**Background**

Farm-service cooperatives and district plant-protection stations spray small, sloping or wet fields where a tractor can't go. They need a folding, battery-driven crop-spraying quadcopter that travels in a pickup and is flown by a crew of two. They buy in batches by tender and repair the machines themselves, so spares must fit any machine without matching.

**Goals**

- Carry and spray 10 L (10 kg) of liquid.
- Hover with a full tank on about 3 kW, and fly for ten minutes.
- With a full tank and fresh packs, give thrust of at least twice the take-off weight.
- Spray at least 2 L/min in all, over a swath of about 3 m.
- Fold by hand, without tools and with the propellers on, to no more than 800 x 800 mm in plan and 650 mm high.
- Let a crew change packs without opening the electronics, and replace a damaged arm, motor or leg with hand tools.

**Constraints**

- Power comes from two packs that the buyers already own: 22.2 V and 16 Ah, 2 kg, 92 x 208 x 64 mm each. Together they give 44.4 V.
- Mass with packs and an empty tank: 20 kg at most.
- The suction line connects by a G1/4 port.
- Spray tips stay at least 180 mm above level ground.
- Leave a place for a ground radar that buyers may add.
- It works at 0 to 40 °C in spray mist, dust and light rain, lands on rough ground, and is rinsed after use.
- 500 machines a year, at a middle price.
- The maker has lathes, mills, drilling jigs, saws, a press brake, printers and an assembly hall. Its suppliers cut, bend, cast, forge and extrude metal, mould plastics and rubber by all common methods, and supply composites, circuit boards, coatings and standard parts.

The designer's answer:

**What a full tank asks of four rotors**

I budget 16.1 kg with packs and an empty tank, so 26.1 kg at take-off. Adding up the pieces gives a more cautious estimate of 18.0 kg, so I size structure for 28 kg.

Twice the take-off weight is 512 N, or 128 N a rotor. I design each for 150 N. Three load cases follow: full thrust on an arm, the blades' pull at full speed, and a landing at three times the weight.

**Big propellers that still fit a pickup**

Hover power falls as disc area grows. Rotors 700 mm from the centre, on arms 40 degrees off the fore-and-aft line, stand 900 mm apart side to side. A 778 mm propeller leaves 122 mm between discs. Four discs make 1.9 m², and ideal hover power is 256^1.5 / √(2 x 1.225 x 1.9) = 1.9 kW. At 63 % overall efficiency that is the 3 kW allowed.

The arms must fold, and I swing them level round the body. Folding them down loses: the pod's end would hang 17 mm above the ground (469 - 388 - 64). The place of the hinge matters too. At 180 mm from the centre, just outside the body, it would leave a 520 mm outer arm whose end reaches about 490 mm from the centre when folded, against the 400 allowed. At 312 mm the folded machine takes about 700 x 710 mm.

One-piece propellers would spoil that, since a tip pointing outward along a folded arm would reach 595 mm. So each blade pivots on its own bolt and swings back along the arm.

**A hinge that is stiff in flight and loose in the hand**

Full thrust bends the arm at the hinge pin with 150 N x 0.388 m = 58 N m. Taken by the pin's lug alone, 17.6 mm high over its bushes, that is a couple of 3.3 kN, and any play would show at the rotor. So the outer arm ends in a tongue that lies in a trough, and a fluted sleeve on an M42 x 2 thread wedges the trough round it. Its cone takes up 0.5 mm on the diameter.

Disc springs clamp the lug with 1.6 kN. That gives about 3 N m of friction, so an unlocked arm doesn't swing on a slope. The front left and rear right arms fold 135 degrees, the other two 127, where they meet their neighbour's hinge.

**Arms and body**

The tubes are carbon, 35 mm outside. In aluminium they would add about half a kilogram over four arms. At the tongue's end the outer tube, 1.5 mm thick, sees 46 N m, or 37 MPa. The inner stub has a 2.5 mm wall; at its root, with the pin holes taken off, it sees 84 N m and 54 MPa.

Two split clamps 49 mm apart hold each stub between 2 mm aluminium plates. The outer one takes 150 x 606 / 49 = 1.86 kN. Short pins in it set the rotor upright and stop in the tube's wall, which leaves the bore free for cables. All four arms fold the same way, so one set of arm spares serves every corner; only the blades are handed.

**Motor and blades**

Loaded hover asks about 670 W a shaft at 2,900 rpm, or 2.2 N m. A direct-drive outrunner rated at 2.5 N m, with 5 N m peak, does this without a gearbox. Its torque goes from magnets to bell to hub, so the 12 mm shaft carries only thrust and side loads. The lower of two 12 x 24 x 6 bearings takes the thrust; the upper one slides on a wave spring, so length errors don't load the balls.

The blades are glass-filled nylon moulded round bronze bushes, 2,000 of each hand a year. At full thrust I estimate a pull of 2.7 kN each, shared by two cheeks of the hub. Ribs under the neck and grooves in the root keep the walls even enough to mould without voids.

**Tank, packs and legs as one stack**

The tank hangs on four clamps on the legs, and the packs sit in a recess on its top. They lift over the tray's rear lip and slide out to the rear, under the closed body. Adhesive-backed fasteners hold each pack with 300 N, and a strap ties both.

At 500 a year, with deep recesses all round, a rotationally moulded polyethylene tank suits better than blow moulding with its dearer tools. Its threaded inserts wander as it shrinks, so the tray has slots, and clamps, pump plate and outlet guard have wide holes under thick washers. Neck and outlet are turned and spin-welded in, because their threads need accuracy. An arched recess with two inserts waits for a radar, and four spare inserts lie below it.

The legs are 20 x 1.5 mm aluminium tube. A landing at three times the weight puts 206 N on each; over 135 mm to the socket that gives 74 MPa, against about 240 at yield. But on rough ground one leg can land first, and all 824 N would give it 297 MPa. Its real share has to be worked out before release, and the wall thickened if need be.

**Choosing processes for 500 a year**

Flat plates are laser-cut. Hinge halves and pod clamps start as extrusions, so that little is milled away. Round motor parts are turned; bell and shaft each get their seats in one chucking. Shell, canopy, blades, lenses and leg tees repay moulds, and ask for draft and even walls. The aerial mast and plug holder are sintered, which needs no tools.

Motor windings and magnets, speed controllers, bearings, pump, nozzles, electronics and hose fittings are bought.

**Wires and liquid through a folding arm**

Power and signal run in one 10 mm sleeve through the 28 mm bore of the hinge. Three set turns in the outer tube supply the slack for folding. A distribution board under the flight controller has a socket for each arm.

Liquid passes a strainer in the outlet cap, a 10 mm suction hose, pump and flow meter. Four 8 mm hoses then follow the arms outside the tubes and narrow to 6 mm just before the nozzle rods.

**Building and repairing it**

Shell, lower plate and leg sockets go together first, then the legs. The tank comes up between them complete; its clamps are screwed to it before they are pinched on the legs. Finished arms drop into their clamps, and the upper plate, canopy and propellers follow. To change an arm, a mechanic takes off the canopy and upper plate, opens two clamps, unscrews the arm's collar from the shell and pulls the plugs and hose. For a motor, the wire hood comes off and the controller box leaves its floor; then three plugs come off their tape and part, and the speed controller peels off to bare the motor's screws. Threadlocker must stay away from lenses and canopy, because it cracks them; their screws have a nylon patch.

**Check against the brief**

- *10 L:* the tank is laid out for it; to be proved by filling.
- *3 kW and ten minutes:* to be tested. Using 80 % of 710 Wh gives 11 minutes at 3 kW, and about 10 if the mass comes out at 18 kg. Hover would then take 3.3 kW, so the machine must lose weight to meet the 3 kW.
- *Twice the weight:* 600 N against 256 N is 2.3, or 2.2 at the higher mass; thrust to be tested. Nearly empty packs can't reach full speed, which I accept because the tank is then usually spent.
- *2 L/min:* met by rating, with four tips of 0.6 L/min, 2.4 in all. *3 m swath:* to be tested in the rotors' wash.
- *Folded size:* met, about 700 x 710 mm and 579 high, under the 800 x 800 and 650 allowed. No tools are needed, but each sleeve takes ten turns, which is slow, and an arm closes fully only after the arm that it folds toward has swung most of the way.
- *Pack change:* met: they must rise 36 mm over the lip, and 72 mm is free under the aerials.
- *Hand-tool repair:* met for arms, legs and motors. A leg slides out once both tees of its skid are off, so that the skid is out of the way, and four pinch screws are loose; on the rear left leg the plug holder's screw must be loosened too. Phase wires without plugs would have to be soldered, or the whole pod changed with its wiring. So each has a bullet plug in a greased sleeve that keeps spray out. The plugs are taped to the underside of the speed controller, in a gap of 7.5 mm, so that they don't chafe. They carry 23 A in loaded hover and 52 A at full torque.
- *Spares without matching:* not shown. The tolerances of hinge and root pins, and the balance of single spare blades, are still to be worked out.
- *20 kg:* met on both estimates, 16.1 and 18.0 kg; to be weighed.
- *Packs, G1/4 port and radar place:* met: 184 x 208 mm of packs lie in 204 x 217, the port is in the outlet cap, the radar's recess under the snout.
- *Tips 180 mm up:* met, 222 mm. The outlet elbow is lower, 45 mm above the ground, where stubble could tear it and spill the spray. So a guard of 1.5 mm aluminium sheet lies under it, which leaves 40 mm of ground clearance. A push of 200 N in its middle bends it by 1.7 mm at most, and the elbow is 3 mm away. Two thumb screws on rubber washers let it come off by hand, because the strainer's cap unscrews downward.
- *Mist, dust, rain, rinsing and 0 to 40 °C:* to be tested. Seals guard the arm openings and canopy, but the belly has vents and the motors are open, with varnished windings.
- *Middle price:* not costed.

The tightest part is the blade. I estimate 71 MPa at the ends of its rib slots against about 100 for damp nylon, so it needs an overspeed test first. That is too little for a part that tires and can be thrown at people: the blade must be thicker there, by an amount to be worked out for fatigue at 40 °C, and still mould without voids. Hover torque is also close to the motor's rating; the winding's heat at 40 °C must be calculated, and a larger motor chosen if it is too much. And with four rotors, losing one loses the machine. So that it falls on nobody, the flight controller must keep it inside a fence that stands 30 m from people, the crew too. It must also hold it to 6 m/s, and to 20 m above the lowest ground inside or within 30 m of the fence, since fields slope. A fall from there takes 2 s. I allow half a second until the controller stops the other rotors, and 4 m/s gained in the swerve: (6 + 4) x 2.5 = 25 m, and 3 m more for the error of the satellite position. That is 28 of the 30 m, so both allowances need measuring, and the fence must stand farther from people if they fall short. A thrown blade can fly farther, so the fence doesn't make up for a weak one.

**Open points**

The model that follows doesn't have these changes yet:

- *Before the first flight:* the thicker blade, without which safety is missed.
- *Also by then:* a flight controller specified for the fence, its limits and the rotors' stop.

design.py (build123d, millimetres) builds the pieces and their assembly, and ends with product, the parts list, where each made piece names the folder of its shop programs. Its other words: bodies: what moves as one, the first standing still; joins: how the copies of a body hold; joints: a tree, each at 0 in the pose drawn; stops: copies that meet at the end of a range; cables: drawn only; order: each copy with the way it comes from, and how far; show: about six seconds of the product at work; slings: cloth or cord fast to two bodies; carries: the load of its use; yearly: how many are made in a year; spec: the ratings, loads, sizes and flows of such a product; drives: what moves each axis; tools: tool points with their payload; balances: it walks, flies, swims or balances. Part 1 of 4:

FILE: design.py
"""Folding crop-spraying quadcopter with a 10 L tank."""
import functools
import math
from collections import namedtuple

from build123d import *


# ---------------------------------------------------------------- layout
ARM_Z = 469  # the arms' axes above the floor
ARM_SWEEP = 40  # each arm stands so far off the fore-and-aft line
ARM_ANGLES = (ARM_SWEEP - 90, -90 - ARM_SWEEP, 90 + ARM_SWEEP, 90 - ARM_SWEEP)  # front right, front left, rear left, rear right
ROTOR_AT = 700  # stations along an arm count from the centre of the body
HINGE_AT = 312
TUBE_D, TUBE_BORE, STUB_BORE = 35, 32, 30
LEG_LEAN, LEG_Y, LEG_D, LEG_WALL = 20, 62, 20, 1.5
TRACK, SKID_Z, SKID_LENGTH = 504, 18, 600

PITCH = {2.5: 0.45, 3: 0.5, 4: 0.7, 5: 0.8, 6: 1, 12: 1.75}  # ISO metric coarse
FREE = {3: 3.4, 4: 4.5}  # clearance holes
CSK_M3 = 6.72  # head of ISO 10642 M3
EDGE_BREAK = 0.3  # on the cut edges of large sheet pieces that a hand meets
UP, DOWN = (0, 0, 1), (0, 0, -1)
LOW = (Align.CENTER, Align.CENTER, Align.MIN)
HIGH = (Align.CENTER, Align.CENTER, Align.MAX)
QUADRANTS = ((1, -1), (-1, -1), (-1, 1), (1, 1))

# A hole from "at" in the direction "along". kind: plain, ream, tap (blind, with its pilot) or tap through. sink: the countersink's diameter.
Hole = namedtuple("Hole", "at along d depth kind sink", defaults=("plain", 0))


def sin(degrees):
    return math.sin(math.radians(degrees))


def cos(degrees):
    return math.cos(math.radians(degrees))


def tan(degrees):
    return math.tan(math.radians(degrees))


def polar(radius, degrees):
    return radius * cos(degrees), radius * sin(degrees)


def four(x, y):
    return [(sx * x, sy * y) for sx, sy in QUADRANTS]


def on_arm(angle, station, side=0):
    """The place in plan of a point on the arm at that angle; side counts anticlockwise."""
    return station * cos(angle) - side * sin(angle), station * sin(angle) + side * cos(angle)


def mirrored(half):
    """The corners of an outline that is symmetric about its second axis, from those of its right half."""
    return [*half, *[(-c[0], *c[1:]) for c in reversed(half) if c[0]]]


def outline(corners, plane=Plane.XY):
    """A face through corners (u, v) or (u, v, radius)."""
    face = Face(Wire.make_polygon([c[:2] for c in corners]))
    for u, v, *radius in corners:
        if radius and radius[0]:
            face = face.fillet_2d(radius[0], [min(face.vertices(), key=lambda p: math.hypot(p.X - u, p.Y - v))])
    return plane * (face if face.normal_at().Z > 0 else -face)


def half_section(rows, axis="Z"):
    """The face that a turned piece is revolved from: rows of (diameter, place along the axis)."""
    return Face(Wire.make_polygon([(d / 2, 0, z) if axis == "Z" else (z, d / 2, 0) for d, z in rows]))


def pin(at, along, d, length, d_end=None):
    """A cylinder, or a cone for draft."""
    plane = Plane(at, z_dir=along)
    return Solid.make_cone(d / 2, d_end / 2, length, plane) if d_end is not None else Solid.make_cylinder(d / 2, length, plane)


def pilot_depth(hole):
    return hole.depth + 3 * PITCH[hole.d]


def drilled(holes):
    """What a list of holes takes away."""
    cutters = []
    for hole in holes:
        cutters.append(pin(hole.at, hole.along, hole.d, hole.depth))
        if hole.kind == "tap":
            cutters.append(pin(hole.at, hole.along, hole.d - PITCH[hole.d], pilot_depth(hole)))
        if hole.sink:
            cutters.append(pin(hole.at, hole.along, hole.sink, hole.sink / 2, 0))
    return cutters


def across(x):
    """The plane of a section across the arm: u to the side, v up."""
    return Plane.YZ.offset(x)


def level(z):
    return Plane.XY.offset(z)


def leg_x(z):
    return TRACK / 2 - (z - SKID_Z) * tan(LEG_LEAN)


# ---------------------------------------------------------------- centre body
BODY_X, BODY_Y, WALL_AT = 126, 161, 158  # half width, half length, station of the walls that the arms pass
PLATE_T, CLAMP_H, SHELL_WALL, SHELL_DRAFT = 2, 23, 2.5, 1
FLOOR_Z = ARM_Z - CLAMP_H  # top of the lower plate
RIM_Z = ARM_Z + CLAMP_H  # underside of the upper plate
DECK_Z = RIM_Z + PLATE_T
LEDGE_Z = FLOOR_Z - PLATE_T - SHELL_WALL
BELLY_X, BELLY_Z, BELLY_BEVEL = 85, 431, 5
INSIDE_R, COVE_L = 1.5, 260  # the radius in the inside corners of shell and canopy, and how far it runs under each ledge
ARM_NOTCH_R, NOTCH_LEAN = 18.5, 3.5  # the notches' sides lean so that the mould's halves shut there without rubbing; collars and panel cover them
CLAMP_AT, CLAMP_T, CLAMP_W, CLAMP_BOLT, CLAMP_GAP = (94, 143), 10, 56, 22.5, 1
PLATE_SCREW = 14  # the upper plate has screws of its own, so that it comes off while the arms stay clamped
CLAMP_BOLTS, PLATE_SCREWS = ([on_arm(a, s, side) for a in ARM_ANGLES for s in CLAMP_AT for side in (-off, off)] for off in (CLAMP_BOLT, PLATE_SCREW))
# The clamps' grip passes the arm's 80 N m to the plates. Two pins in the outer clamp set the rotor upright and back that grip; they end in the stub's wall
ROOT_PIN, ROOT_PIN_AT = (5, 8), CLAMP_AT[1]
LEG_BOLTS = [(sx * x, sy * LEG_Y + y) for sx, sy in QUADRANTS for x in (94, 114) for y in (-7, 7)]
CANOPY_SCREWS = four(112, 78) + four(64, 138)
BOARD_POSTS = four(52, 14)
LEAD_HOLE, LEAD_HOLE_D = (0, 54), 30  # the main socket passes it
AERIAL_HOLE, AERIAL_HOLE_D = (-60, 478), 12  # y and z in the right wall; a signal plug passes it
RADIO_AERIALS, RADIO_HOLE = [(-22, 138), (22, 138)], 6.5  # under the belly, clear of plates and carbon
VENTS, VENT_PITCH, VENT_W = 11, 8, 3.5
VENT_HOOD_X, VENT_HOOD = 4 * VENT_PITCH, (6.5, 7)  # a vent passes under each rib of the panel, and opens in the leaning back of a hood: width, depth
COLLAR_D, COLLAR_L, COLLAR_T, COLLAR_SCREW = 45.6, 7, 2, (24.5, -14)
PANEL, PANEL_Z, PANEL_SCREW_X, PANEL_NOTCH = (86, 23, 2), 480, 31, (38, 470)
TAPPING_PILOT, TAPPING_FREE = 1.7, 2.5
CLINCH_HOLE = 4.2  # for M3 press nuts and posts


def body_plan(grow, z=0, half_width=BODY_X, radius=6):
    x, y, s = half_width + grow, BODY_Y + grow, WALL_AT + grow
    end, side = (s - y * cos(ARM_SWEEP)) / sin(ARM_SWEEP), (s - x * sin(ARM_SWEEP)) / cos(ARM_SWEEP)
    return outline(mirrored([(end, -y, radius), (x, -side, radius), (x, side, radius), (end, y, radius)]), level(z))


def lean_in(z):
    """How far the shell's wall stands in from its rim at that height."""
    return (RIM_Z - z) * tan(SHELL_DRAFT)


@functools.cache
def shell_form(wall):
    """The shell's outside, or with wall the room in it."""
    ledge, radius = -lean_in(LEDGE_Z) - wall, 6 - wall
    with BuildPart() as form:
        loft([body_plan(-wall, RIM_Z, radius=radius), body_plan(ledge, LEDGE_Z + wall, radius=radius)])
        for way in (1, -1) if wall else ():
            over_ledge = Plane((way * BELLY_X, 0, 0), z_dir=(way, 0, 0))
            wing = form.part.split(over_ledge).solid()
            split(bisect_by=over_ledge, keep=Keep.BOTTOM)
            add(wing.fillet(INSIDE_R, wing.faces().sort_by(Axis.Z)[0].edges().sort_by(SortBy.LENGTH)[:-1]))
        loft([body_plan(ledge, LEDGE_Z + wall, BELLY_X + 1, radius), body_plan(ledge - BELLY_BEVEL + wall / 3, BELLY_Z + wall, BELLY_X - 1, radius)])
        if wall:
            fillet(form.faces().sort_by(Axis.Z)[0].edges(), INSIDE_R)
        else:  # a cove between each ledge and the belly
            corner, midway = BELLY_X + 1 + ledge, (BELLY_X + ledge - BELLY_BEVEL / 2, (LEDGE_Z + BELLY_Z) / 2)
            extrude(outline(mirrored([midway, (corner, LEDGE_Z, INSIDE_R), (corner + INSIDE_R, LEDGE_Z), (corner, FLOOR_Z)]), Plane.XZ.offset(COVE_L / 2)), -COVE_L)
    return form.part


def wall_face(angle, station, z):
    """The outside of the shell's wall in that direction: u to the side, v up."""
    out = (cos(angle) * cos(SHELL_DRAFT), sin(angle) * cos(SHELL_DRAFT), -sin(SHELL_DRAFT))
    return Plane((*on_arm(angle, station - lean_in(z)), z), x_dir=(-sin(angle), cos(angle), 0), z_dir=out)


COLLAR_SEATS, PANEL_SEAT = [wall_face(a, WALL_AT, ARM_Z) for a in ARM_ANGLES], wall_face(-90, BODY_Y, PANEL_Z)
COLLAR_PILOTS = [Hole(tuple(seat.from_local_coords((way * COLLAR_SCREW[0], COLLAR_SCREW[1], 0))), tuple(-seat.z_dir), TAPPING_PILOT, 7) for seat in COLLAR_SEATS for way in (-1, 1)]
PANEL_PILOTS = [Hole(tuple(PANEL_SEAT.from_local_coords((way * PANEL_SCREW_X, 0, 0))), tuple(-PANEL_SEAT.z_dir), TAPPING_PILOT, 7) for way in (-1, 1)]
SHELL_HOLES = COLLAR_PILOTS + PANEL_PILOTS + [Hole((BODY_X, *AERIAL_HOLE), (-1, 0, 0), AERIAL_HOLE_D, 4)]


def shell_ribs():
    """A rib behind the wall for each screw of the collars and the panel."""
    ribs = []
    for hole in COLLAR_PILOTS + PANEL_PILOTS:
        foot = Plane((*hole.at[:2], BELLY_Z), x_dir=(*hole.along[:2], 0), z_dir=UP)
        rib = lambda deep, wide, z: outline([(1.6, -wide / 2), (deep, -wide / 2), (deep, wide / 2), (1.6, wide / 2)], foot.offset(z))
        high = hole.at[2] + 4 - foot.origin.Z
        ribs.append(Solid.make_loft([rib(5.5 + high / 60, 4.6 + high / 50, 0).outer_wire(), rib(5.5, 4.6, high).outer_wire()]))
    return ribs


def shell_vents():
    with BuildPart() as vents:
        with BuildSketch(level(LEDGE_Z - 1.5)):
            with Locations((0, 4 - BODY_Y)), GridLocations(VENT_PITCH, 1, VENTS, 1):
                Rectangle(VENT_W, 11)
        extrude(amount=-12, taper=-1)
    return vents.part


def shell_notches():
    """The openings for the four arms and the status module, each with the seat that it lies in. They reach 5 to both sides of it."""
    arm = (ARM_NOTCH_R * tan(45 - NOTCH_LEAN / 2), ARM_Z - ARM_NOTCH_R, TUBE_D / 2)
    notches = []
    for face, (half, floor, radius) in [*[(face, arm) for face in COLLAR_SEATS], (PANEL_SEAT, (PANEL_NOTCH[0] / 2, PANEL_NOTCH[1], 2))]:
        upright = Plane((face.origin.X, face.origin.Y, 0), x_dir=face.x_dir, z_dir=(face.z_dir.X, face.z_dir.Y, 0))
        section = outline(mirrored([(half, floor, radius), (half + (DECK_Z - floor) * tan(NOTCH_LEAN), DECK_Z)]), upright.offset(-5))
        notches.append((face, Solid.extrude(section, upright.z_dir * 10)))
    return notches


def vent_hood():
    half, back, high = VENT_HOOD[0] / 2, VENT_HOOD[1] - BODY_Y, LEDGE_Z - BELLY_Z
    with BuildPart() as hood:
        loft([outline(mirrored([(half + down * tan(SHELL_DRAFT), y) for y in (-BODY_Y, back + down * tan(NOTCH_LEAN))]), level(LEDGE_Z - down)) for down in (high, 0)])
    return hood.part


def shell_room():
    return shell_form(SHELL_WALL).cut(*shell_ribs()).cut(*[Pos(x, 0, 0) * vent_hood() for x in (-VENT_HOOD_X, VENT_HOOD_X)])


def shell_cored():
    """The moulded holes in ledge and belly: for the legs' bolts, the heads of the clamps' screws, the leads and the aerials."""
    holes = [(LEDGE_Z, FREE[4], LEG_BOLTS), (LEDGE_Z, 10, [at for at in CLAMP_BOLTS if abs(at[0]) > BELLY_X]), (BELLY_Z, LEAD_HOLE_D, [LEAD_HOLE]), (BELLY_Z, RADIO_HOLE, RADIO_AERIALS)]
    return [pin((x, y, z), UP, d, SHELL_WALL) for z, d, places in holes for x, y in places]


def make_body_shell(holes=SHELL_HOLES):
    with BuildPart() as shell:
        add(shell_form(0))
        add(shell_room(), mode=Mode.SUBTRACT)
        add([notch for _, notch in shell_notches()], mode=Mode.SUBTRACT)
        add(shell_vents(), mode=Mode.SUBTRACT)
        add(shell_cored(), mode=Mode.SUBTRACT)
        if holes:
            add(drilled(holes), mode=Mode.SUBTRACT)
    return shell.part


def lower_plate_plan():
    with BuildSketch() as plan:
        add(body_plan(-9, half_width=BODY_X + 4))
        with Locations((0, 14)):
            RectangleRounded(64, 124, 12, mode=Mode.SUBTRACT)
        with Locations((-92, 0), (92, 0)):
            RectangleRounded(28, 70, 10, mode=Mode.SUBTRACT)
        with Locations((0, -134), (0, 138)):
            SlotOverall(60, 12, mode=Mode.SUBTRACT)
        with Locations(*LEG_BOLTS, *CLAMP_BOLTS):
            Circle(FREE[4] / 2, mode=Mode.SUBTRACT)
    return plan.sketch


LOWER_PLATE_HOLES = [Hole((x, y, PLATE_T), DOWN, CLINCH_HOLE, PLATE_T) for x, y in BOARD_POSTS]
UPPER_PLATE_HOLES = [Hole((x, y, PLATE_T), DOWN, CLINCH_HOLE, PLATE_T) for x, y in CANOPY_SCREWS]


def make_lower_plate():
    with BuildPart() as plate:
        extrude(lower_plate_plan(), PLATE_T)
        add(drilled(LOWER_PLATE_HOLES), mode=Mode.SUBTRACT)
    return plate.part


def upper_plate_plan():
    with BuildSketch() as plan:
        add(body_plan(1.8, radius=8))
        add(outline(mirrored([(24, -78, 10), (68, -41, 10), (68, 41, 10), (24, 78, 10)])), mode=Mode.SUBTRACT)
        with Locations((-100, 0), (100, 0)):
            RectangleRounded(30, 100, 12, mode=Mode.SUBTRACT)
        with Locations((0, -122), (0, 122)):
            RectangleRounded(76, 50, 12, mode=Mode.SUBTRACT)
        with Locations(*CLAMP_BOLTS):
            Circle(4, mode=Mode.SUBTRACT)  # round the bolts' heads, which are tightened last
        with Locations(*PLATE_SCREWS):
            Circle(2.5, mode=Mode.SUBTRACT)  # wide, so that all sixteen screws find their clamps
    return plan.sketch


def make_upper_plate():
    with BuildPart() as plate:
        extrude(upper_plate_plan(), PLATE_T)
        chamfer([edge for face in plate.faces().filter_by(Axis.Z) for edge in face.edges() if not edge.is_closed], EDGE_BREAK)
        add(drilled(UPPER_PLATE_HOLES), mode=Mode.SUBTRACT)
    return plate.part


UPPER_CLAMP_HOLES = [Hole((0, y, CLAMP_H), DOWN, FREE[4], CLAMP_H) for y in (-CLAMP_BOLT, CLAMP_BOLT)] + [Hole((0, y, CLAMP_H), DOWN, 4, 7.2, "tap") for y in (-PLATE_SCREW, PLATE_SCREW)]
LOWER_CLAMP_HOLES = [Hole((0, y, CLAMP_H), DOWN, 4, CLAMP_H, "tap through") for y in (-CLAMP_BOLT, CLAMP_BOLT)]
ROOT_PIN_HOLE = Hole((0, 0, CLAMP_H), DOWN, ROOT_PIN[0], CLAMP_H - TUBE_D / 2 + 0.5, "ream")  # in every clamp, so that inner and outer are alike


def clamp_side(seat=TUBE_D):
    with BuildSketch() as side:
        add(outline(mirrored([(CLAMP_W / 2, CLAMP_GAP / 2, 1), (CLAMP_W / 2, CLAMP_H, 1)])))
        Circle(seat / 2, mode=Mode.SUBTRACT)
    return side.sketch


def make_clamp_half(holes):
    with BuildPart() as clamp:
        extrude(Plane.YZ * clamp_side(), CLAMP_T / 2, both=True)
        add(drilled([*holes, ROOT_PIN_HOLE]), mode=Mode.SUBTRACT)
    return clamp.part


def make_upper_clamp():
    return make_clamp_half(UPPER_CLAMP_HOLES)


def make_lower_clamp():
    return make_clamp_half(LOWER_CLAMP_HOLES)


TUBE_RING, RING_GROOVE = (TUBE_D, 1.5), (TUBE_D + 2.4, 2)  # O-ring 35 x 1.5 on an arm's tube; its groove's diameter and width


def collar_flange():
    with BuildSketch() as flange:
        add(outline(mirrored([(28.5, -25, 6), (28.5, -9, 6), (21, COLLAR_D / 2, 3)])))
        with Locations((-COLLAR_SCREW[0], COLLAR_SCREW[1]), COLLAR_SCREW):
            Circle(TAPPING_FREE / 2, mode=Mode.SUBTRACT)
        Circle(RING_GROOVE[0] / 2, mode=Mode.SUBTRACT)
    return flange.sketch


def make_arm_collar():
    bore = TUBE_D + 0.8
    with BuildPart() as collar:
        extrude(collar_flange(), COLLAR_T)
        revolve(half_section([(bore, COLLAR_T), (COLLAR_D - 1, COLLAR_T), (COLLAR_D - 1.4, COLLAR_L - 1.5), (COLLAR_D - 4, COLLAR_L), (bore - 0.2, COLLAR_L)]), Axis.Z)
    return collar.part


def make_front_panel():
    with BuildPart() as panel:
        extrude(outline([(x, y, 4) for x, y in reversed(four(PANEL[0] / 2, PANEL[1] / 2))]), PANEL[2], taper=10)
        with BuildSketch(level(PANEL[2])):
            with Locations((-PANEL_SCREW_X, 0), (PANEL_SCREW_X, 0)):
                SlotOverall(15, 7, rotation=90)
        extrude(amount=-0.8, mode=Mode.SUBTRACT)
        with BuildSketch():
            SlotOverall(17, 7)
            with Locations((-PANEL_SCREW_X, 0), (PANEL_SCREW_X, 0)):
                Circle(TAPPING_FREE / 2)
            with Locations((-17, 0), (17, 0)):
                Circle(1.2)  # status lamps
        extrude(amount=PANEL[2], mode=Mode.SUBTRACT)
    return panel.part


SEAL_T, SEAL_GAP = 1.5, 1.2
CANOPY_Z, CANOPY_WALL, CANOPY_LAP, CANOPY_DRAFT = DECK_Z + SEAL_GAP, 2.2, 2, 3
# The roof from the middle outward: x, height amidships, drop to the ends, blend radius
CANOPY_ROOF = [(0, 550, 38, 0), (51, 548, 37, 5), (58, 539, 34, 3), (112, 524, 27, 14), (136, 503, 3, 0)]
WELL_D, WELL_FLOOR = 7.4, 2  # a nylon washer seals each well
WELL_ROOT_R = 0.8  # where the wells meet the roof's underside


def seal_plan():
    with BuildSketch() as plan:
        add(body_plan(CANOPY_LAP - 0.2, radius=8))
        add(body_plan(CANOPY_LAP - 5.2, radius=4), mode=Mode.SUBTRACT)
    return plan.sketch


def make_canopy_seal():
    with BuildPart() as seal:
        extrude(seal_plan(), SEAL_T)
    return seal.part


def canopy_form(wall):
    """The canopy's outside, or with wall the room under it."""
    sections = []
    for y in (-BODY_Y - 8, 0, BODY_Y + 8):
        drop = (y / (BODY_Y + CANOPY_LAP)) ** 2
        half = [(x - 0.5 * wall * (x > 0), z - fall * drop - 1.05 * wall, r or 200 * (x == 0)) for x, z, fall, r in CANOPY_ROOF]
        sections.append(outline(mirrored([(half[-1][0], DECK_Z - 10), *reversed(half)]), Plane.XZ.offset(-y)))
    with BuildPart() as form:
        loft([body_plan(CANOPY_LAP - wall, CANOPY_Z, radius=8 - wall), body_plan(CANOPY_LAP - wall - 60 * tan(CANOPY_DRAFT), CANOPY_Z + 60, radius=8 - wall)])
        loft(sections, mode=Mode.INTERSECT)
        if wall:
            skirt, roof = (ShapeList(face for face in form.faces() if low < face.normal_at().Z < high).edges() for low, high in ((-0.1, 0.1), (0.1, 2)))
            fillet([edge for edge in skirt if edge in roof], INSIDE_R)
    return form.part


def canopy_wells(grow):
    return [pin((x, y, DECK_Z + WELL_FLOOR * (grow == 0)), UP, WELL_D + 2 * grow, 40, WELL_D + 2 * grow + 1) for x, y in CANOPY_SCREWS]


@functools.cache
def make_canopy():
    with BuildPart() as room:
        add(canopy_form(CANOPY_WALL))
        add(canopy_wells(1.5), mode=Mode.SUBTRACT)
        fillet([edge for edge in room.edges(Select.NEW) if edge.center().Z > CANOPY_Z + 1], WELL_ROOT_R)
    with BuildPart() as canopy:
        add(canopy_form(0))
        add(room.part, mode=Mode.SUBTRACT)
        add([pin((x, y, DECK_Z), UP, WELL_D + 2.9, SEAL_GAP, WELL_D + 3) for x, y in CANOPY_SCREWS])
        add(canopy_wells(0), mode=Mode.SUBTRACT)
        add([pin((x, y, DECK_Z), UP, FREE[3], WELL_FLOOR) for x, y in CANOPY_SCREWS], mode=Mode.SUBTRACT)
    return canopy.part


MAST_AT, MAST_SIDE, MAST_D, MAST_TOP, MAST_BAND = 214, 26, 14, 78, 20  # on the front right stub
MAST_LUG = (-25, 6)
MAST_BORE = 10.2  # the aerial's signal plug passes it


def make_mast():
    y, z = MAST_LUG
    with BuildPart() as mast:
        with BuildSketch(Plane.YZ):
            Circle(TUBE_D / 2 + 3)
            add(outline([(0, -z), (y - 4, -z, 2), (y - 4, z, 2), (0, z)]))
            add(outline([(10, -8), (MAST_SIDE + MAST_D / 2, 2, 6), (MAST_SIDE + MAST_D / 2, 18), (10, 18)]))
            Circle(TUBE_D / 2, mode=Mode.SUBTRACT)
            with Locations((y, 0)):
                Rectangle(20, 2, mode=Mode.SUBTRACT)
        extrude(amount=MAST_BAND / 2, both=True)
        with Locations((0, MAST_SIDE, 0)):
            add(Solid.revolve(half_section([(0, 12), (MAST_D - 1, 12), (MAST_D - 1, MAST_TOP - 6), (30, MAST_TOP - 1.5), (30, MAST_TOP), (0, MAST_TOP)]), 360, Axis.Z))
        add(pin((0, MAST_SIDE, MAST_TOP), DOWN, MAST_BORE, MAST_TOP + 10), mode=Mode.SUBTRACT)
        add([pin((x, y, z), DOWN, FREE[3], 2 * z) for x in (-5, 5)], mode=Mode.SUBTRACT)
    return mast.part


def make_aerial():
    with BuildPart() as aerial:
        Cylinder(23, 4, align=LOW)
        chamfer(aerial.edges().sort_by(Axis.Z)[-1], 1.5)
    return aerial.part


# ---------------------------------------------------------------- electronics in the body
POST_H, BOARD_T = 8, 2
BOARD_Z = FLOOR_Z - PLATE_T + POST_H
BOARD_TOP = BOARD_Z + BOARD_T
BOARD_X, BOARD_Y, BOARD_AT = 62, 72, 72
SOCKET_AT, SOCKET_L, PLUG_L, XT60, XT60_PITCH = 47, 10, 17, (15.5, 8.2), 7.2  # XT60
LEAD_PADS, PUMP_PADS, FLOW_PADS, FLOW_HEADER, MODULE_PADS = ((-6, 57), (6, 57)), (-5, 46), (5, 46), (19, 58), (0, -66)
LEAD_PAD_HOLE, SOCKET_PINS = 5.8, [on_arm(angle, SOCKET_AT + 1, way * XT60_PITCH / 2) for angle in ARM_ANGLES for way in (-1, 1)]
CONTROLLER, CONTROLLER_PAD_T = (48, 72, 17), 3
RECEIVER, RECEIVER_Y, POWER_MODULE, POWER_MODULE_Y = (50, 28, 13), 106, (52, 36, 14), -106
MAIN_LEAD, PUMP_LEAD, METER_LEAD, AERIAL_LEAD, HARNESS_D = 6.5, 4, 2.5, 3.5, 10
SIGNAL_PLUG, SIGNAL_DEEP, PORT_H = (9, 4.5, 7), 4, 11  # latching and keyed: width, height, length; how deep and how high it sits in the flight controller
# The flight controller's sockets, each with the way that it faces: four rotors, satellite aerial, power module, status module, receiver, and the board's header
PORTS = [*[((x, y), (x, 0)) for x, y in four(CONTROLLER[0] / 2, 26)], ((CONTROLLER[0] / 2, -8), (1, 0)),
         *[((x, way * CONTROLLER[1] / 2), (0, way)) for x, way in ((12, -1), (-10, -1), (-12, 1), (14, 1))]]
PORT_FACES = [Plane((*at, PORT_H), x_dir=(-way[1], way[0], 0), z_dir=(*way, 0)) for at, way in PORTS]


def board_plan():
    end, side = (BOARD_AT - BOARD_Y * cos(ARM_SWEEP)) / sin(ARM_SWEEP), (BOARD_AT - BOARD_X * sin(ARM_SWEEP)) / cos(ARM_SWEEP)
    return mirrored([(end, -BOARD_Y), (BOARD_X, -side), (BOARD_X, side), (end, BOARD_Y)])


def make_distribution_board():
    with BuildPart() as board:
        extrude(outline(board_plan()), BOARD_T)
        add([pin((x, y, 0), UP, d, BOARD_T) for d, places in ((3.2, BOARD_POSTS), (LEAD_PAD_HOLE, LEAD_PADS), (2.7, SOCKET_PINS)) for x, y in places], mode=Mode.SUBTRACT)
    return board.part


def make_xt60_socket():
    with BuildPart() as socket:
        extrude(outline([(y, z + XT60[1] / 2, 1.5) for y, z in four(XT60[0] / 2, XT60[1] / 2)], Plane.YZ), SOCKET_L)
        extrude(outline([(y, z + XT60[1] / 2, 2) for y, z in four(6.6, 3)], across(SOCKET_L)), 7)
    return socket.part


def make_xt60_plug():
    with BuildPart() as plug:
        extrude(outline([(y, z + XT60[1] / 2, 1.5) for y, z in four(XT60[0] / 2, XT60[1] / 2)], Plane.YZ), PLUG_L)
        extrude(outline([(y, z + XT60[1] / 2, 2) for y, z in four(6.6, 3)], Plane.YZ), 7.5, mode=Mode.SUBTRACT)
    return plug.part


def make_case(size):
    """A bought module in its case."""
    with BuildPart() as case:
        Box(*size, align=LOW)
        fillet(case.edges().filter_by(Axis.Z), 3)
        chamfer(case.faces().sort_by(Axis.Z)[-1].edges(), 0.8)
    return case.part


def signal_plug_section():
    wide, high = SIGNAL_PLUG[0] / 2, SIGNAL_PLUG[1] / 2
    return outline(mirrored([(wide - 1, -high), (wide, 1 - high), (wide, high)]))


def make_flight_controller():
    with BuildPart() as controller:
        add(make_case(CONTROLLER))
        for face in PORT_FACES:
            extrude(face * signal_plug_section(), -SIGNAL_DEEP, mode=Mode.SUBTRACT)
    return controller.part


def make_signal_plug():
    with BuildPart() as plug:
        extrude(level(-SIGNAL_DEEP) * signal_plug_section(), SIGNAL_PLUG[2])
    return plug.part


RADIO_L, RADIO_THREAD = 30, (6, 8)


def make_radio_aerial():
    (d, long) = RADIO_THREAD
    with BuildPart() as aerial:
        revolve(half_section([(0, -RADIO_L), (6, -RADIO_L), (8, 2 - RADIO_L), (8, -4), (11, -3), (11, 0), (d, 0), (d, long), (0, long)]), Axis.Z)
    return aerial.part


def controller_pad_plan():
    with BuildSketch() as plan:
        RectangleRounded(CONTROLLER[0] - 4, CONTROLLER[1] - 4, 3)
        RectangleRounded(CONTROLLER[0] - 24, CONTROLLER[1] - 24, 3, mode=Mode.SUBTRACT)
    return plan.sketch


def make_controller_pad():
    with BuildPart() as pad:
        extrude(controller_pad_plan(), CONTROLLER_PAD_T)
    return pad.part


def make_status_module():
    with BuildPart() as module:
        Box(PANEL_NOTCH[0] - 1, 14, 10, align=HIGH)
        with BuildSketch():
            SlotOverall(8.4, 2.6)  # USB-C
        extrude(amount=-6.5, mode=Mode.SUBTRACT)
    return module.part


def make_grommet(hole, lip, leads):
    """It closes round each lead: (x, y, diameter)."""
    with BuildPart() as grommet:
        t, rim = SHELL_WALL, hole + 2 * lip
        revolve(half_section([(0, -1.5), (rim - 1, -1.5), (rim, 0), (hole, 0), (hole, t), (rim, t), (rim - 1, t + 1.5), (0, t + 1.5)]), Axis.Z)
        add([pin((x, y, -1.5), UP, d, t + 3) for x, y, d in leads], mode=Mode.SUBTRACT)
    return grommet.part


def make_lead_grommet():
    leads = zip((*LEAD_PADS, PUMP_PADS, FLOW_PADS), (MAIN_LEAD, MAIN_LEAD, PUMP_LEAD, METER_LEAD))
    return make_grommet(LEAD_HOLE_D, 2.5, [(x - LEAD_HOLE[0], y - LEAD_HOLE[1], d) for (x, y), d in leads])


def make_aerial_grommet():
    return make_grommet(AERIAL_HOLE_D, 1.5, [(0, 0, AERIAL_LEAD)])


# ---------------------------------------------------------------- folding arm; x counts from the hinge pin, outward
FOLD, FOLD_NEAR = 135, 127  # the side arms fold to the knuckle's stop; the front and rear arm meet their neighbour's hinge first
PIN_SIDE, PIN_D = -27, 6
STUB_FROM = CLAMP_AT[0] - CLAMP_T / 2 - 2
SOCKET_X, SOCKET_FLOOR, SOCKET_D, SEAT_D, CABLE_BORE, CABLE_EDGE = -67, -14, 40, TUBE_D + 0.1, 28, 1.2
BOND_D = TUBE_D + 0.2  # anodised seat, epoxy and the tube's glass ply keep the carbon off the aluminium; screws and pins are set wet in the epoxy
SLEEVE_FROM, TAKE_UP = 19, 3.5  # the sleeve can go so much further, until the trough grips the tongue
BAND_D, BAND_TO, TROUGH_END = 45, SLEEVE_FROM - TAKE_UP, 37
SLEEVE_THREAD, SLEEVE_PITCH, THREAD_FROM, TONGUE_D = 42, 2, 66, 39.4  # M42 x 2
EAR_R, EAR_H, LUG_R, LUG_H = 10, 20, 6.5, 8
KNUCKLE_GROOVES, BAND_NOTCHES, GROOVE_W, GROOVE_DEEP, GROOVE_SAW, GROOVE_END = (-16, -12.5, 12.5, 16), (-7.5, -2.5, 2.5, 7.5), 1.5, 0.8, 20, -20  # heights; the grooves end at that angle
HEEL = (10, 0.5)  # the lug's corner, from the pin: it meets the back of the fork at the end of the fold
FORK_BACK = HEEL[0] * cos(FOLD) - HEEL[1] * sin(FOLD)
BUSH_D, BUSH_L, BUSH_FLANGE, BUSH_FLANGE_T = 8, 6, 12.8, 0.8
FLANGE_Z = LUG_H + BUSH_FLANGE_T
FORK = (-FLANGE_Z - 0.2, FLANGE_Z)  # its cheeks: the lug is pressed up against the upper one
# Four disc springs in the lower ear, nested in two opposed pairs, clamp the lug with 1,600 N. That is 3 N m of friction, 8 N at the pod; a tilt of 10 degrees asks 0.9 N m
DISC, DISC_CONE, DISC_PRESSED = (14, 7.2, 0.8), 0.3, 0.22  # DIN 2093 A14: outside, bore, thickness; its cone's free height, and how far it is pressed
THRUST_BORE, THRUST_L, PIN_WASHER = 14.5, 4, (4.3, 9, 0.8)
DISC_PAIR = 2 * DISC[2] + DISC_CONE - DISC_PRESSED
DISCS_Z = -FLANGE_Z - THRUST_L - DISC_PAIR  # where the pairs' rims meet
GATE_X, GATE_Y, GATE_R, HORN_Y = (-1, 20.5), 1.5, 6.2, -9  # where the tongue swings out
TUBE_FROM, TONGUE_END, SLEEVE_TO, SLEEVE_TRAVEL = 42, 79, 88, 20
LOCK_CONE = [(44.8, SLEEVE_FROM), (42.3, TROUGH_END - 0.5)]  # the sleeve wedges the trough round the tongue; its take-up is 0.5 on the diameter, 0.08 of it for the play
STUB_SCREWS, TUBE_PIN_AT, TUBE_PIN = (-51, -21), 54, (2.5, 6)  # they clock the bonded tubes
TUBE_END, WAY = 34, (-18, 20, 17)  # from the rotor's axis: the tube's end; the slot for the pod's cables (from, to, width), which in the tube runs out to its end
POD_KEY_X = -8  # two set screws enter the tube here: they set the rotor upright and stop the pod
BUNG_AT, BUNG_L = STUB_FROM + 14, 10
CLIP_AT, CLIP_W, CLIP_DROP = (229, 505), 6, 27

HINGE_BODY_HOLES = [Hole((x, *polar(SOCKET_D / 2, a)), (0, *polar(-1, a)), 2.5, 3, "tap through") for x in STUB_SCREWS for a in (0, 90, 180, 270)]
GREASE_X = 4
GREASE_HOLES = [Hole((GREASE_X, *polar(BAND_D / 2, a)), (0, *polar(-1, a)), 3, 5.5, "tap through") for a in (-40, 40)]
TONGUE_HOLES = [Hole((TUBE_PIN_AT, way * TONGUE_D / 2, 0), (0, -way, 0), TUBE_PIN[0], 3, "ream") for way in (-1, 1)]
HINGE_SOCKET_OUTSIDE = [(SOCKET_D - 2, SOCKET_X), (SOCKET_D, SOCKET_X + 1), (SOCKET_D, SOCKET_FLOOR)]
HINGE_SOCKET_INSIDE = [(BOND_D + 1, SOCKET_X), (BOND_D, SOCKET_X + 0.5), (BOND_D, SOCKET_FLOOR), (CABLE_BORE + 1, SOCKET_FLOOR), (CABLE_BORE, SOCKET_FLOOR + 0.5)]
TROUGH_OUTSIDE = [(LOCK_CONE[1][0] - 1, TROUGH_END), *reversed(LOCK_CONE), (LOCK_CONE[0][0], BAND_TO)]
TROUGH_INSIDE = [(SEAT_D + 0.8, TROUGH_END), (SEAT_D, TROUGH_END - 0.4), (SEAT_D, FORK_BACK), (CABLE_BORE + 2, FORK_BACK), (CABLE_BORE, FORK_BACK - 1)]


def keyhole(d, reach, high):
    """The section of a hinge half across the arm: a round with a rib toward the pin."""
    with BuildSketch() as section:
        Circle(d / 2)
        add(outline([(0, -high), (0, high), (reach, high), (reach, -high)]))
    return section.sketch


def gate_line():
    """The edge of the fork's side, seen from above: the gate that the tongue swings out of, the ears and the rib."""
    hub, edge = Vector(0, PIN_SIDE), PIN_SIDE - EAR_R
    cove = hub + Vector(GATE_X[0] + GATE_R, math.sqrt((EAR_R + GATE_R) ** 2 - (GATE_X[0] + GATE_R) ** 2))
    ear = hub + (cove - hub).normalized() * EAR_R
    with BuildLine() as line:
        FilletPolyline((GATE_X[1], HORN_Y - 3), (GATE_X[1], GATE_Y), (GATE_X[0], GATE_Y), (GATE_X[0], cove.Y), radius=GATE_R)
        RadiusArc((GATE_X[0], cove.Y), ear, -GATE_R)
        ThreePointArc(ear, (EAR_R, PIN_SIDE), (0, edge))
        FilletPolyline((0, edge), (SOCKET_FLOOR, edge), (SOCKET_FLOOR, edge + 6.5), radius=6)
    return line.wire()


def gate_plan():
    edge = PIN_SIDE - EAR_R
    air = Wire.make_polygon([(SOCKET_FLOOR, edge + 6.5), (SOCKET_FLOOR - 1, edge + 6.5), (SOCKET_FLOOR - 1, edge - 1), (GATE_X[1] + 3, edge - 1), (GATE_X[1] + 3, HORN_Y - 3), (GATE_X[1], HORN_Y - 3)], close=False)
    return Face(Wire([*gate_line().edges(), *air.edges()]))


def trough_mouth():
    """The trough is open to the fork's side."""
    half = SEAT_D / 2
    return outline([(0, -half), (0, half), (HORN_Y, half), (HORN_Y, 30), (-40, 30), (-40, -30), (HORN_Y, -30), (HORN_Y, -half)], across(GATE_X[1] - GATE_R))


def groove_path():
    """The middle of the saw that ribs the knuckle: along the rib's flank and round the ear."""
    reach = EAR_R - GROOVE_DEEP + GROOVE_SAW / 2
    with BuildLine() as line:
        Line((SOCKET_FLOOR - GROOVE_SAW / 2, PIN_SIDE - reach), (0, PIN_SIDE - reach))
        CenterArc((0, PIN_SIDE), reach, -90, 90 + GROOVE_END)
    return line.wire()


def groove_plan():
    with BuildSketch() as plan:
        SlotArc(groove_path(), GROOVE_SAW)
    return plan.sketch


def notch_at(z):
    """The middle of that saw where it notches the band between the grease plugs."""
    return GREASE_X, math.sqrt((BAND_D / 2) ** 2 - z ** 2) - GROOVE_DEEP + GROOVE_SAW / 2


def make_hinge_body():
    with BuildPart() as body:
        extrude(across(SOCKET_FLOOR) * keyhole(BAND_D, PIN_SIDE - EAR_R, EAR_H), BAND_TO - SOCKET_FLOOR)
        revolve(half_section([(0, SOCKET_X), *HINGE_SOCKET_OUTSIDE, (TONGUE_D, SOCKET_FLOOR), *reversed(TROUGH_OUTSIDE), (0, TROUGH_END)], "X"), Axis.X)
        revolve(half_section([(0, SOCKET_X), *HINGE_SOCKET_INSIDE, *reversed(TROUGH_INSIDE), (0, TROUGH_END)], "X"), Axis.X, mode=Mode.SUBTRACT)
        extrude(gate_plan(), BAND_D, both=True, mode=Mode.SUBTRACT)
        extrude(trough_mouth(), 30, mode=Mode.SUBTRACT)
        extrude(outline([(0, FORK[0]), (0, FORK[1]), (-40, FORK[1]), (-40, FORK[0])], across(FORK_BACK)), 30, mode=Mode.SUBTRACT)
        add([pin((0, PIN_SIDE, -EAR_H), UP, PIN_D, 2 * EAR_H), pin((0, PIN_SIDE, -EAR_H), UP, THRUST_BORE, EAR_H + FORK[0])], mode=Mode.SUBTRACT)
        for z in KNUCKLE_GROOVES:
            extrude(level(z) * groove_plan(), GROOVE_W / 2, both=True, mode=Mode.SUBTRACT)
        add([pin((*notch_at(z), z - GROOVE_W / 2), UP, GROOVE_SAW, GROOVE_W) for z in BAND_NOTCHES], mode=Mode.SUBTRACT)
        add(drilled(HINGE_BODY_HOLES + GREASE_HOLES), mode=Mode.SUBTRACT)
    return body.part


TONGUE_SEAT = SEAT_D - 0.08
TONGUE_OUTSIDE = [(SLEEVE_THREAD - 3, TONGUE_END), (SLEEVE_THREAD, TONGUE_END - 1.5), (SLEEVE_THREAD, THREAD_FROM), (TONGUE_D, THREAD_FROM - 2.5), (TONGUE_D, TUBE_FROM - 0.5),
                  (TONGUE_SEAT, TROUGH_END + 0.5), (TONGUE_SEAT, HEEL[0])]
TONGUE_INSIDE = [(BOND_D + 0.8, TONGUE_END), (BOND_D, TONGUE_END - 0.4), (BOND_D, TUBE_FROM), (CABLE_BORE + 1, TUBE_FROM), (CABLE_BORE, TUBE_FROM - 0.5)]


def lug_plan():
    """The tongue's tail from above: the lug, and the round's end in line with the pin."""
    touch = -math.degrees(math.atan2(HEEL[1], HEEL[0]) + math.acos(LUG_R / math.hypot(*HEEL)))
    hub = Vector(0, PIN_SIDE)
    cove = hub + Vector(-GATE_R, math.sqrt((LUG_R + GATE_R) ** 2 - GATE_R ** 2))
    root, tangent = hub + (cove - hub).normalized() * LUG_R, hub + Vector(polar(LUG_R, touch))
    with BuildSketch() as lug:
        with BuildLine():
            Polyline((0, cove.Y), (0, BAND_D / 2), (HEEL[0], BAND_D / 2), (HEEL[0], PIN_SIDE - HEEL[1]), tangent)
            ThreePointArc(tangent, (-LUG_R, PIN_SIDE), root)
            RadiusArc(root, (0, cove.Y), -GATE_R)
        make_face()
    return lug.sketch


def tail_section():
    with BuildSketch() as section:
        add(keyhole(TONGUE_SEAT, PIN_SIDE - LUG_R - 1, LUG_H))
        fillet(section.vertices().filter_by_position(Axis.X, -TONGUE_SEAT / 2, -1), 4.2)
    return section.sketch


def make_hinge_tongue():
    with BuildPart() as tongue:
        extrude(across(-LUG_R) * tail_section(), HEEL[0] + LUG_R)
        extrude(lug_plan(), BAND_D / 2, both=True, mode=Mode.INTERSECT)
        revolve(half_section([(0, TONGUE_END), *TONGUE_OUTSIDE, (0, HEEL[0])], "X"), Axis.X)
        revolve(half_section([(0, TONGUE_END), *TONGUE_INSIDE, (CABLE_BORE, -LUG_R), (0, -LUG_R)], "X"), Axis.X, mode=Mode.SUBTRACT)
        add(pin((0, 0, 0), (1, 0, 0), CABLE_BORE + 2 * CABLE_EDGE, CABLE_EDGE, CABLE_BORE), mode=Mode.SUBTRACT)  # the harness slides over this edge
        add(pin((0, PIN_SIDE, -LUG_H), UP, BUSH_D, 2 * LUG_H), mode=Mode.SUBTRACT)
        add(drilled(TONGUE_HOLES), mode=Mode.SUBTRACT)
    return tongue.part


SLEEVE_D, GRIP_D, GRIP, FLUTES, FLUTE_D = 48, 51.5, (25, 68), 10, 20
SLEEVE_GROOVE = SLEEVE_TO - 3.75  # an O-ring here drags on the tube, so that the sleeve doesn't shake loose, and keeps grit off the thread
FLUTE_AT = SLEEVE_D / 2 + 0.1 + FLUTE_D / 2
SLEEVE_LIP, SLEEVE_NUT, SLEEVE_RELIEF = (TUBE_D + 0.3, TONGUE_END + TAKE_UP), (52, 76), SLEEVE_THREAD + 0.4
SLEEVE_OUTSIDE = [(SLEEVE_D - 1, SLEEVE_FROM), (SLEEVE_D, SLEEVE_FROM + 0.5), (SLEEVE_D, GRIP[0]), (GRIP_D, GRIP[0] + 1.5), (GRIP_D, GRIP[1] - 1.5), (SLEEVE_D, GRIP[1]),
                  (SLEEVE_D, SLEEVE_TO - 3), (SLEEVE_D - 4, SLEEVE_TO)]


def make_lock_sleeve():
    (lip, shoulder), (start, end) = SLEEVE_LIP, SLEEVE_NUT
    groove = [(lip, SLEEVE_GROOVE + RING_GROOVE[1]), (RING_GROOVE[0], SLEEVE_GROOVE + RING_GROOVE[1]), (RING_GROOVE[0], SLEEVE_GROOVE), (lip, SLEEVE_GROOVE)]
    inside = [(lip, SLEEVE_TO), *groove, (lip, shoulder), (SLEEVE_RELIEF, shoulder), (SLEEVE_RELIEF, end), (SLEEVE_THREAD, end), (SLEEVE_THREAD, start), (LOCK_CONE[1][0], start), *reversed(LOCK_CONE)]
    with BuildPart() as sleeve:
        revolve(half_section(SLEEVE_OUTSIDE + inside, "X"), Axis.X)
        with BuildSketch(across(SLEEVE_FROM)):
            with PolarLocations(FLUTE_AT, FLUTES):
                Circle(FLUTE_D / 2)
        extrude(amount=SLEEVE_TO - SLEEVE_FROM, mode=Mode.SUBTRACT)
    return sleeve.part


PIN_HEAD, PIN_END = (12, 2), DISCS_Z - DISC_PAIR  # its washer seats on its end, which sets the springs
PIN_OUTSIDE = [(PIN_D - 0.65, PIN_END), (PIN_D - 0.05, PIN_END + 0.3), (PIN_D - 0.05, EAR_H), (PIN_HEAD[0], EAR_H), (PIN_HEAD[0], EAR_H + PIN_HEAD[1])]
PIN_HOLE = Hole((0, 0, PIN_END), UP, 4, 9, "tap")
BUSH_OUTSIDE = [(BUSH_D - 0.37, -BUSH_L), (BUSH_D + 0.03, 0.5 - BUSH_L), (BUSH_D + 0.03, 0), (BUSH_FLANGE, 0), (BUSH_FLANGE, BUSH_FLANGE_T)]
BUSH_BORE = PIN_D + 0.03


def make_hinge_pin():
    with BuildPart() as hinge_pin:
        revolve(half_section([(0, PIN_END), *PIN_OUTSIDE, (0, PIN_OUTSIDE[-1][1])]), Axis.Z)
        add(drilled([PIN_HOLE]), mode=Mode.SUBTRACT)
    return hinge_pin.part


def make_hinge_bush():
    with BuildPart() as bush:
        revolve(half_section([(BUSH_BORE, -BUSH_L), *BUSH_OUTSIDE, (BUSH_BORE, BUSH_FLANGE_T)]), Axis.Z)
    return bush.part


THRUST_OUTSIDE = [(THRUST_BORE - 0.85, 0), (THRUST_BORE - 0.05, -0.4), (THRUST_BORE - 0.05, -THRUST_L)]


def make_thrust_ring():  # it slides in the lower ear, steadies the pin and passes the springs' push to the lug
    with BuildPart() as ring:
        revolve(half_section([(PIN_D, 0), *THRUST_OUTSIDE, (PIN_D, -THRUST_L)]), Axis.Z)
    return ring.part


def make_disc_spring():  # as pressed
    (outside, bore, t), cone = DISC, DISC_CONE - DISC_PRESSED
    with BuildPart() as disc:
        revolve(half_section([(outside, 0), (outside, t), (bore, t + cone), (bore, cone)]), Axis.Z)
    return disc.part


def make_stub_bung():
    """It shuts the stub and grips the harness; the slit lets it over the harness, and closes in the stub."""
    with BuildPart() as bung:
        revolve(half_section([(HARNESS_D, 0), (STUB_BORE + 0.6, 0), (STUB_BORE + 0.6, BUNG_L - 2), (STUB_BORE - 1, BUNG_L), (HARNESS_D, BUNG_L)]), Axis.Z)
        Box(STUB_BORE, 0.8, BUNG_L, align=(Align.MIN, Align.CENTER, Align.MIN), mode=Mode.SUBTRACT)
    return bung.part


def make_arm_stub():
    with BuildPart() as tube:
        with BuildSketch(across(STUB_FROM - HINGE_AT)):
            Circle(TUBE_D / 2)
            Circle(STUB_BORE / 2, mode=Mode.SUBTRACT)
        extrude(amount=HINGE_AT + SOCKET_FLOOR - STUB_FROM)
        add([pin(hole.at, hole.along, hole.d + 0.1, SOCKET_D / 4) for hole in HINGE_BODY_HOLES], mode=Mode.SUBTRACT)
        add(pin((ROOT_PIN_AT - HINGE_AT, 0, -TUBE_D), UP, ROOT_PIN[0] + 0.1, 2 * TUBE_D), mode=Mode.SUBTRACT)
    return tube.part


def way_plan(to=WAY[1]):
    with BuildSketch() as way:
        with Locations(((WAY[0] + to) / 2, 0)):
            SlotOverall(to - WAY[0], WAY[2])
    return way.sketch


def make_arm_tube():
    reach = ROTOR_AT - HINGE_AT
    with BuildPart() as tube:
        with BuildSketch(across(TUBE_FROM)):
            Circle(TUBE_D / 2)
            Circle(TUBE_BORE / 2, mode=Mode.SUBTRACT)
        extrude(amount=reach + TUBE_END - TUBE_FROM)
        add([pin((x, -TUBE_D, 0), (0, 1, 0), d + 0.1, 2 * TUBE_D) for x, d in ((TUBE_PIN_AT, TUBE_PIN[0]), (reach + POD_KEY_X, 3))], mode=Mode.SUBTRACT)
        extrude(Pos(reach, 0) * way_plan(TUBE_END + WAY[2]), TUBE_D, mode=Mode.SUBTRACT)
    return tube.part


HOSE_D, LEG_CLIP_DROP, STRETCHED = 8, 17, 0.975


def make_clip(tube, drop, eye):
    """A rubber ring that is stretched over a tube, with an eye for the hose."""
    with BuildPart() as clip:
        with BuildSketch():
            Circle(tube / 2 + 1.8)
            with Locations((0, -drop)):
                Circle(HOSE_D / 2 + 2.2)
            with Locations((0, -(drop + tube / 2) / 2)):
                Rectangle(9, drop - tube / 2)
            Circle(STRETCHED * tube / 2, mode=Mode.SUBTRACT)
            with Locations((0, -drop)):
                Circle(eye / 2, mode=Mode.SUBTRACT)
        extrude(amount=CLIP_W / 2, both=True)
    return clip.part


def make_arm_clip():
    return make_clip(TUBE_D, CLIP_DROP, HOSE_D)  # the hose slides in it as the arm folds


def make_leg_clip():
    return make_clip(LEG_D, LEG_CLIP_DROP, STRETCHED * HOSE_D)


# ---------------------------------------------------------------- motor pod; the origin is where the rotor's axis meets the arm's
POD_X, POD_D, SADDLE_W, SADDLE_Z = (-48, 50), 40, 32, 20
JAW_W, JAW_Z, JAW_END, SLIT = 18, -31, 30, 1.6
POD_SCREWS, POD_SCREW_Z = (-38, -7, 24), -25.5
POD_WINDOWS, POD_WINDOW, POD_PEEP_X, LENS_SCREW_X = (-24, 25), (5, 16), 9, 41

POD_BORE = [(TUBE_D + 1.2, POD_X[0]), (TUBE_D, POD_X[0] + 0.6), (TUBE_D, POD_X[1])]
JAW_RELIEFS, JAW_RELIEF, JAW_RELIEF_Z = [(a + b) / 2 for a, b in zip(POD_SCREWS, POD_SCREWS[1:])], (18, 3, 1.2), -20.5  # between the pinch screws: length, width, depth
SADDLE_SCREWS, ROD_SCREWS = [(x, y) for x in (-38, 31) for y in (-12.5, 12.5)], four(12.5, 5)
POD_CLAMP_HOLES = [
    *[Hole((x, -JAW_W / 2, POD_SCREW_Z), (0, 1, 0), FREE[3], JAW_W / 2) for x in POD_SCREWS],
    *[Hole((x, JAW_W / 2, POD_SCREW_Z), (0, -1, 0), 3, JAW_W / 2, "tap through") for x in POD_SCREWS],
    *[Hole((x, way * POD_D / 2, 0), (0, -way, 0), 3, 3, kind) for x, kind in ((POD_KEY_X, "tap through"), (POD_PEEP_X, "plain")) for way in (-1, 1)],
    *[Hole((LENS_SCREW_X, way * POD_D / 2, 0), (0, -way, 0), 2.5, 3, "tap through") for way in (-1, 1)]]
POD_KEY_HOLES = [hole for hole in POD_CLAMP_HOLES if hole.at[0] == POD_KEY_X]
SADDLE_HOLES = [Hole((x, y, SADDLE_Z), DOWN, 3, 11, "tap through") for x, y in SADDLE_SCREWS]
JAW_HOLES = [Hole((x, y, JAW_Z), UP, 3, 8, "tap") for x, y in ROD_SCREWS]


def pod_section(bore=TUBE_D):
    with BuildSketch() as section:
        Circle(POD_D / 2)
        add(outline(mirrored([(SADDLE_W / 2, 0), (SADDLE_W / 2, SADDLE_Z, 1)])))
        add(outline(mirrored([(JAW_W / 2, JAW_Z, 1.5), (JAW_W / 2, 0)])))
        Circle(bore / 2, mode=Mode.SUBTRACT)
    return section.sketch


def jaw_notch():
    far, low = POD_X[1] + 14, JAW_Z - 14
    return outline([(JAW_END, low), (far, low), (far, -POD_D / 2), (JAW_END, -POD_D / 2, 4.2)], Plane.XZ)


def make_pod_clamp():
    with BuildPart() as clamp:
        extrude(across(POD_X[0]) * pod_section(), POD_X[1] - POD_X[0])
        revolve(half_section([(0, POD_X[0]), *POD_BORE, (0, POD_X[1])], "X"), Axis.X, mode=Mode.SUBTRACT)
        extrude(jaw_notch(), POD_D, both=True, mode=Mode.SUBTRACT)
        for way in (-1, 1):
            with BuildSketch(Plane.XZ.offset(way * JAW_W / 2)):
                with Locations(*[(x, JAW_RELIEF_Z) for x in JAW_RELIEFS]):
                    SlotOverall(*JAW_RELIEF[:2])
            extrude(amount=-way * JAW_RELIEF[2], mode=Mode.SUBTRACT)
        Box(2 * POD_X[1], SLIT, -JAW_Z, align=HIGH, mode=Mode.SUBTRACT)
        extrude(way_plan(), POD_D, mode=Mode.SUBTRACT)
        with BuildSketch(Plane.XZ):
            with Locations(*[(x, 0) for x in POD_WINDOWS]):
                SlotOverall(POD_WINDOW[1], POD_WINDOW[0], rotation=90)
        extrude(amount=POD_D, both=True, mode=Mode.SUBTRACT)
        add(drilled(POD_CLAMP_HOLES + SADDLE_HOLES + JAW_HOLES), mode=Mode.SUBTRACT)
    return clamp.part


BOX_X, BOX_W, BOX_R, BOX_WALL, FLOOR_T, BOX_TOP, BOX_ROOF = (-83, 43), 52, 4, 2, 2, 42, 4.5
BOX_Z = SADDLE_Z + FLOOR_T
BOX_SCREWS, BOX_BOSS = [(x, y) for x in (-76, -22, 28) for y in (-23, 23)], 4
MOTOR_SCREWS, MOTOR_SCREW_SEAT = four(14, 14), (8.5, 2.3)
HOOD_X, HOOD_W, HOOD_H, HOOD_ROOM, HOOD_SCREWS = (-79, -50), 30, 11, (-75, 14, 8.5), [(-66, -11), (-66, 11)]
PHASE_SLOT = (-66, 18, 12)  # its middle, length and width
ESC, ESC_X = (96, 34, 8), -9
PHASE_PLUG, PHASE_PLUG_X, PHASE_PITCH = (6.4, 28), -46, 6.7  # a bullet plug in each phase wire, in the gap under the speed controller
PHASE_PLUG_Z = (BOX_Z + BOX_TOP - BOX_ROOF - ESC[2]) / 2
BOX_HOLES = [Hole((x, y, BOX_Z), UP, 3, 7, "tap") for x, y in BOX_SCREWS]
BOX_ROOF_HOLES = [Hole((x, y, BOX_TOP), DOWN, 3, BOX_ROOF, "tap through") for x, y in HOOD_SCREWS]


def box_plan(inset=0, radius=BOX_R):
    x0, x1, y = BOX_X[0] + inset, BOX_X[1] - inset, BOX_W / 2 - inset
    return outline([(x0, -y, radius), (x1, -y, radius), (x1, y, radius), (x0, y, radius)])


def box_room():
    wall, boss = BOX_W / 2 - BOX_WALL, BOX_SCREWS[1][1] - BOX_BOSS
    _, middle, outer = sorted({x for x, _ in BOX_SCREWS})
    side = [(BOX_X[1] - BOX_WALL, boss, 4.2), (outer - 2, boss, 3), (outer - 10, wall, 4.2), (middle + 11, wall, 4.2), (middle + 3, boss, 3), (middle - 3, boss, 3), (middle - 11, wall, 4.2),
            (BOX_X[0] + 18, wall, 4.2), (BOX_X[0] + 10, boss, 3), (BOX_X[0] + BOX_WALL, boss, 4.2)]
    return outline([*side, *[(x, -y, r) for x, y, r in reversed(side)]])


def phase_slot():
    with BuildSketch() as slot:
        with Locations((PHASE_SLOT[0], 0)):
            SlotOverall(*PHASE_SLOT[1:])
    return slot.sketch


def make_controller_box():
    ceiling = BOX_TOP - BOX_ROOF
    with BuildPart() as box:
        extrude(level(BOX_Z) * box_plan(), BOX_TOP - BOX_Z)
        chamfer(box.faces().sort_by(Axis.Z)[-1].edges(), 0.6)
        extrude(level(BOX_Z) * box_room(), ceiling - BOX_Z, mode=Mode.SUBTRACT)
        extrude(level(ceiling) * phase_slot(), BOX_ROOF, mode=Mode.SUBTRACT)
        add([pin((x, y, ceiling), UP, d, deep) for x, y in MOTOR_SCREWS for d, deep in (MOTOR_SCREW_SEAT, (FREE[4], BOX_ROOF))], mode=Mode.SUBTRACT)
        add(drilled(BOX_HOLES + BOX_ROOF_HOLES), mode=Mode.SUBTRACT)
    return box.part


def box_floor_plan():
    with BuildSketch() as plan:
        add(box_plan())
        add(way_plan(), mode=Mode.SUBTRACT)
        with Locations(*BOX_SCREWS, *SADDLE_SCREWS):
            Circle(FREE[3] / 2, mode=Mode.SUBTRACT)
    return plan.sketch


def make_box_floor():
    with BuildPart() as floor:
        extrude(box_floor_plan(), FLOOR_T)
    return floor.part


def make_phase_plug():  # both halves in their sleeve
    with BuildPart() as plug:
        Cylinder(PHASE_PLUG[0] / 2, PHASE_PLUG[1], rotation=(0, 90, 0))
        chamfer(plug.edges().filter_by(GeomType.CIRCLE), 1)
        Box(20, 4, BOX_TOP - BOX_ROOF - ESC[2] - PHASE_PLUG_Z, align=LOW)  # the tape that holds it to the speed controller
    return plug.part


HOOD_SEAT = (6.2, 3)


def hood_plan():
    y = HOOD_W / 2
    return outline([(HOOD_X[0], -y, 4), (HOOD_X[1], -y, 1), (HOOD_X[1], y, 1), (HOOD_X[0], y, 4)])


def hood_room():
    x, y = HOOD_ROOM[0], HOOD_ROOM[1] / 2
    return outline([(x, -y, 4.2), (HOOD_X[1] + 10, -y), (HOOD_X[1] + 10, y), (x, y, 4.2)])


def make_wire_hood():
    with BuildPart() as hood:
        extrude(hood_plan(), HOOD_H)
        chamfer(hood.faces().sort_by(Axis.Z)[-1].edges(), 0.6)
        extrude(hood_room(), HOOD_ROOM[2], mode=Mode.SUBTRACT)
        add([pin((x, y, HOOD_H), DOWN, d, deep) for x, y in HOOD_SCREWS for d, deep in (HOOD_SEAT, (FREE[3], HOOD_H))], mode=Mode.SUBTRACT)
    return hood.part


MOTOR_D, RING_Z, YOKE_D, MAGNETS = 94, (51, 75), 89, 42
STATOR_D, STATOR_H, SLOTS, STATOR_SEAT, STATOR_WEB, STATOR_BOLTS = 81, 20, 36, 53, 3, 20.5
SHAFT_D, BEARING_D, BEARING_W, BEARING_Z = 12, 24, 6, (48, 75)  # 6901
# The lower bearing is pressed in and takes the thrust. The upper one slides on a wave spring, which takes up the lengths' errors.
BEARING_SEAT, SLIDING_SEAT = BEARING_D - 0.01, BEARING_D + 0.02  # M7, G7
WAVE_SPRING = (23.6, 19.8, 0.3, 1.2)  # outside, bore, thickness, and its height as pressed; free it is 2.1 high
SPRING_SEAT = BEARING_Z[1] - WAVE_SPRING[3]
BASE_TOP, BOSS_D, TOWER_D, TOWER_BORE = 48.5, 50, 32, 20
TOWER_TOP = BEARING_Z[1] + BEARING_W
BASE_VENTS, BASE_VENT_AT, BASE_VENT_D, BASE_NOTCH = 12, 35, 13, 11
BASE_LOWER = [(78, BOX_TOP), (90, BASE_TOP - 1.5), (90, BASE_TOP)]
BASE_UPPER = [(TOWER_D - 1, TOWER_TOP), (TOWER_D, TOWER_TOP - 0.5), (TOWER_D, STATOR_SEAT), (BOSS_D, STATOR_SEAT), (BOSS_D, BASE_TOP), (90, BASE_TOP)]
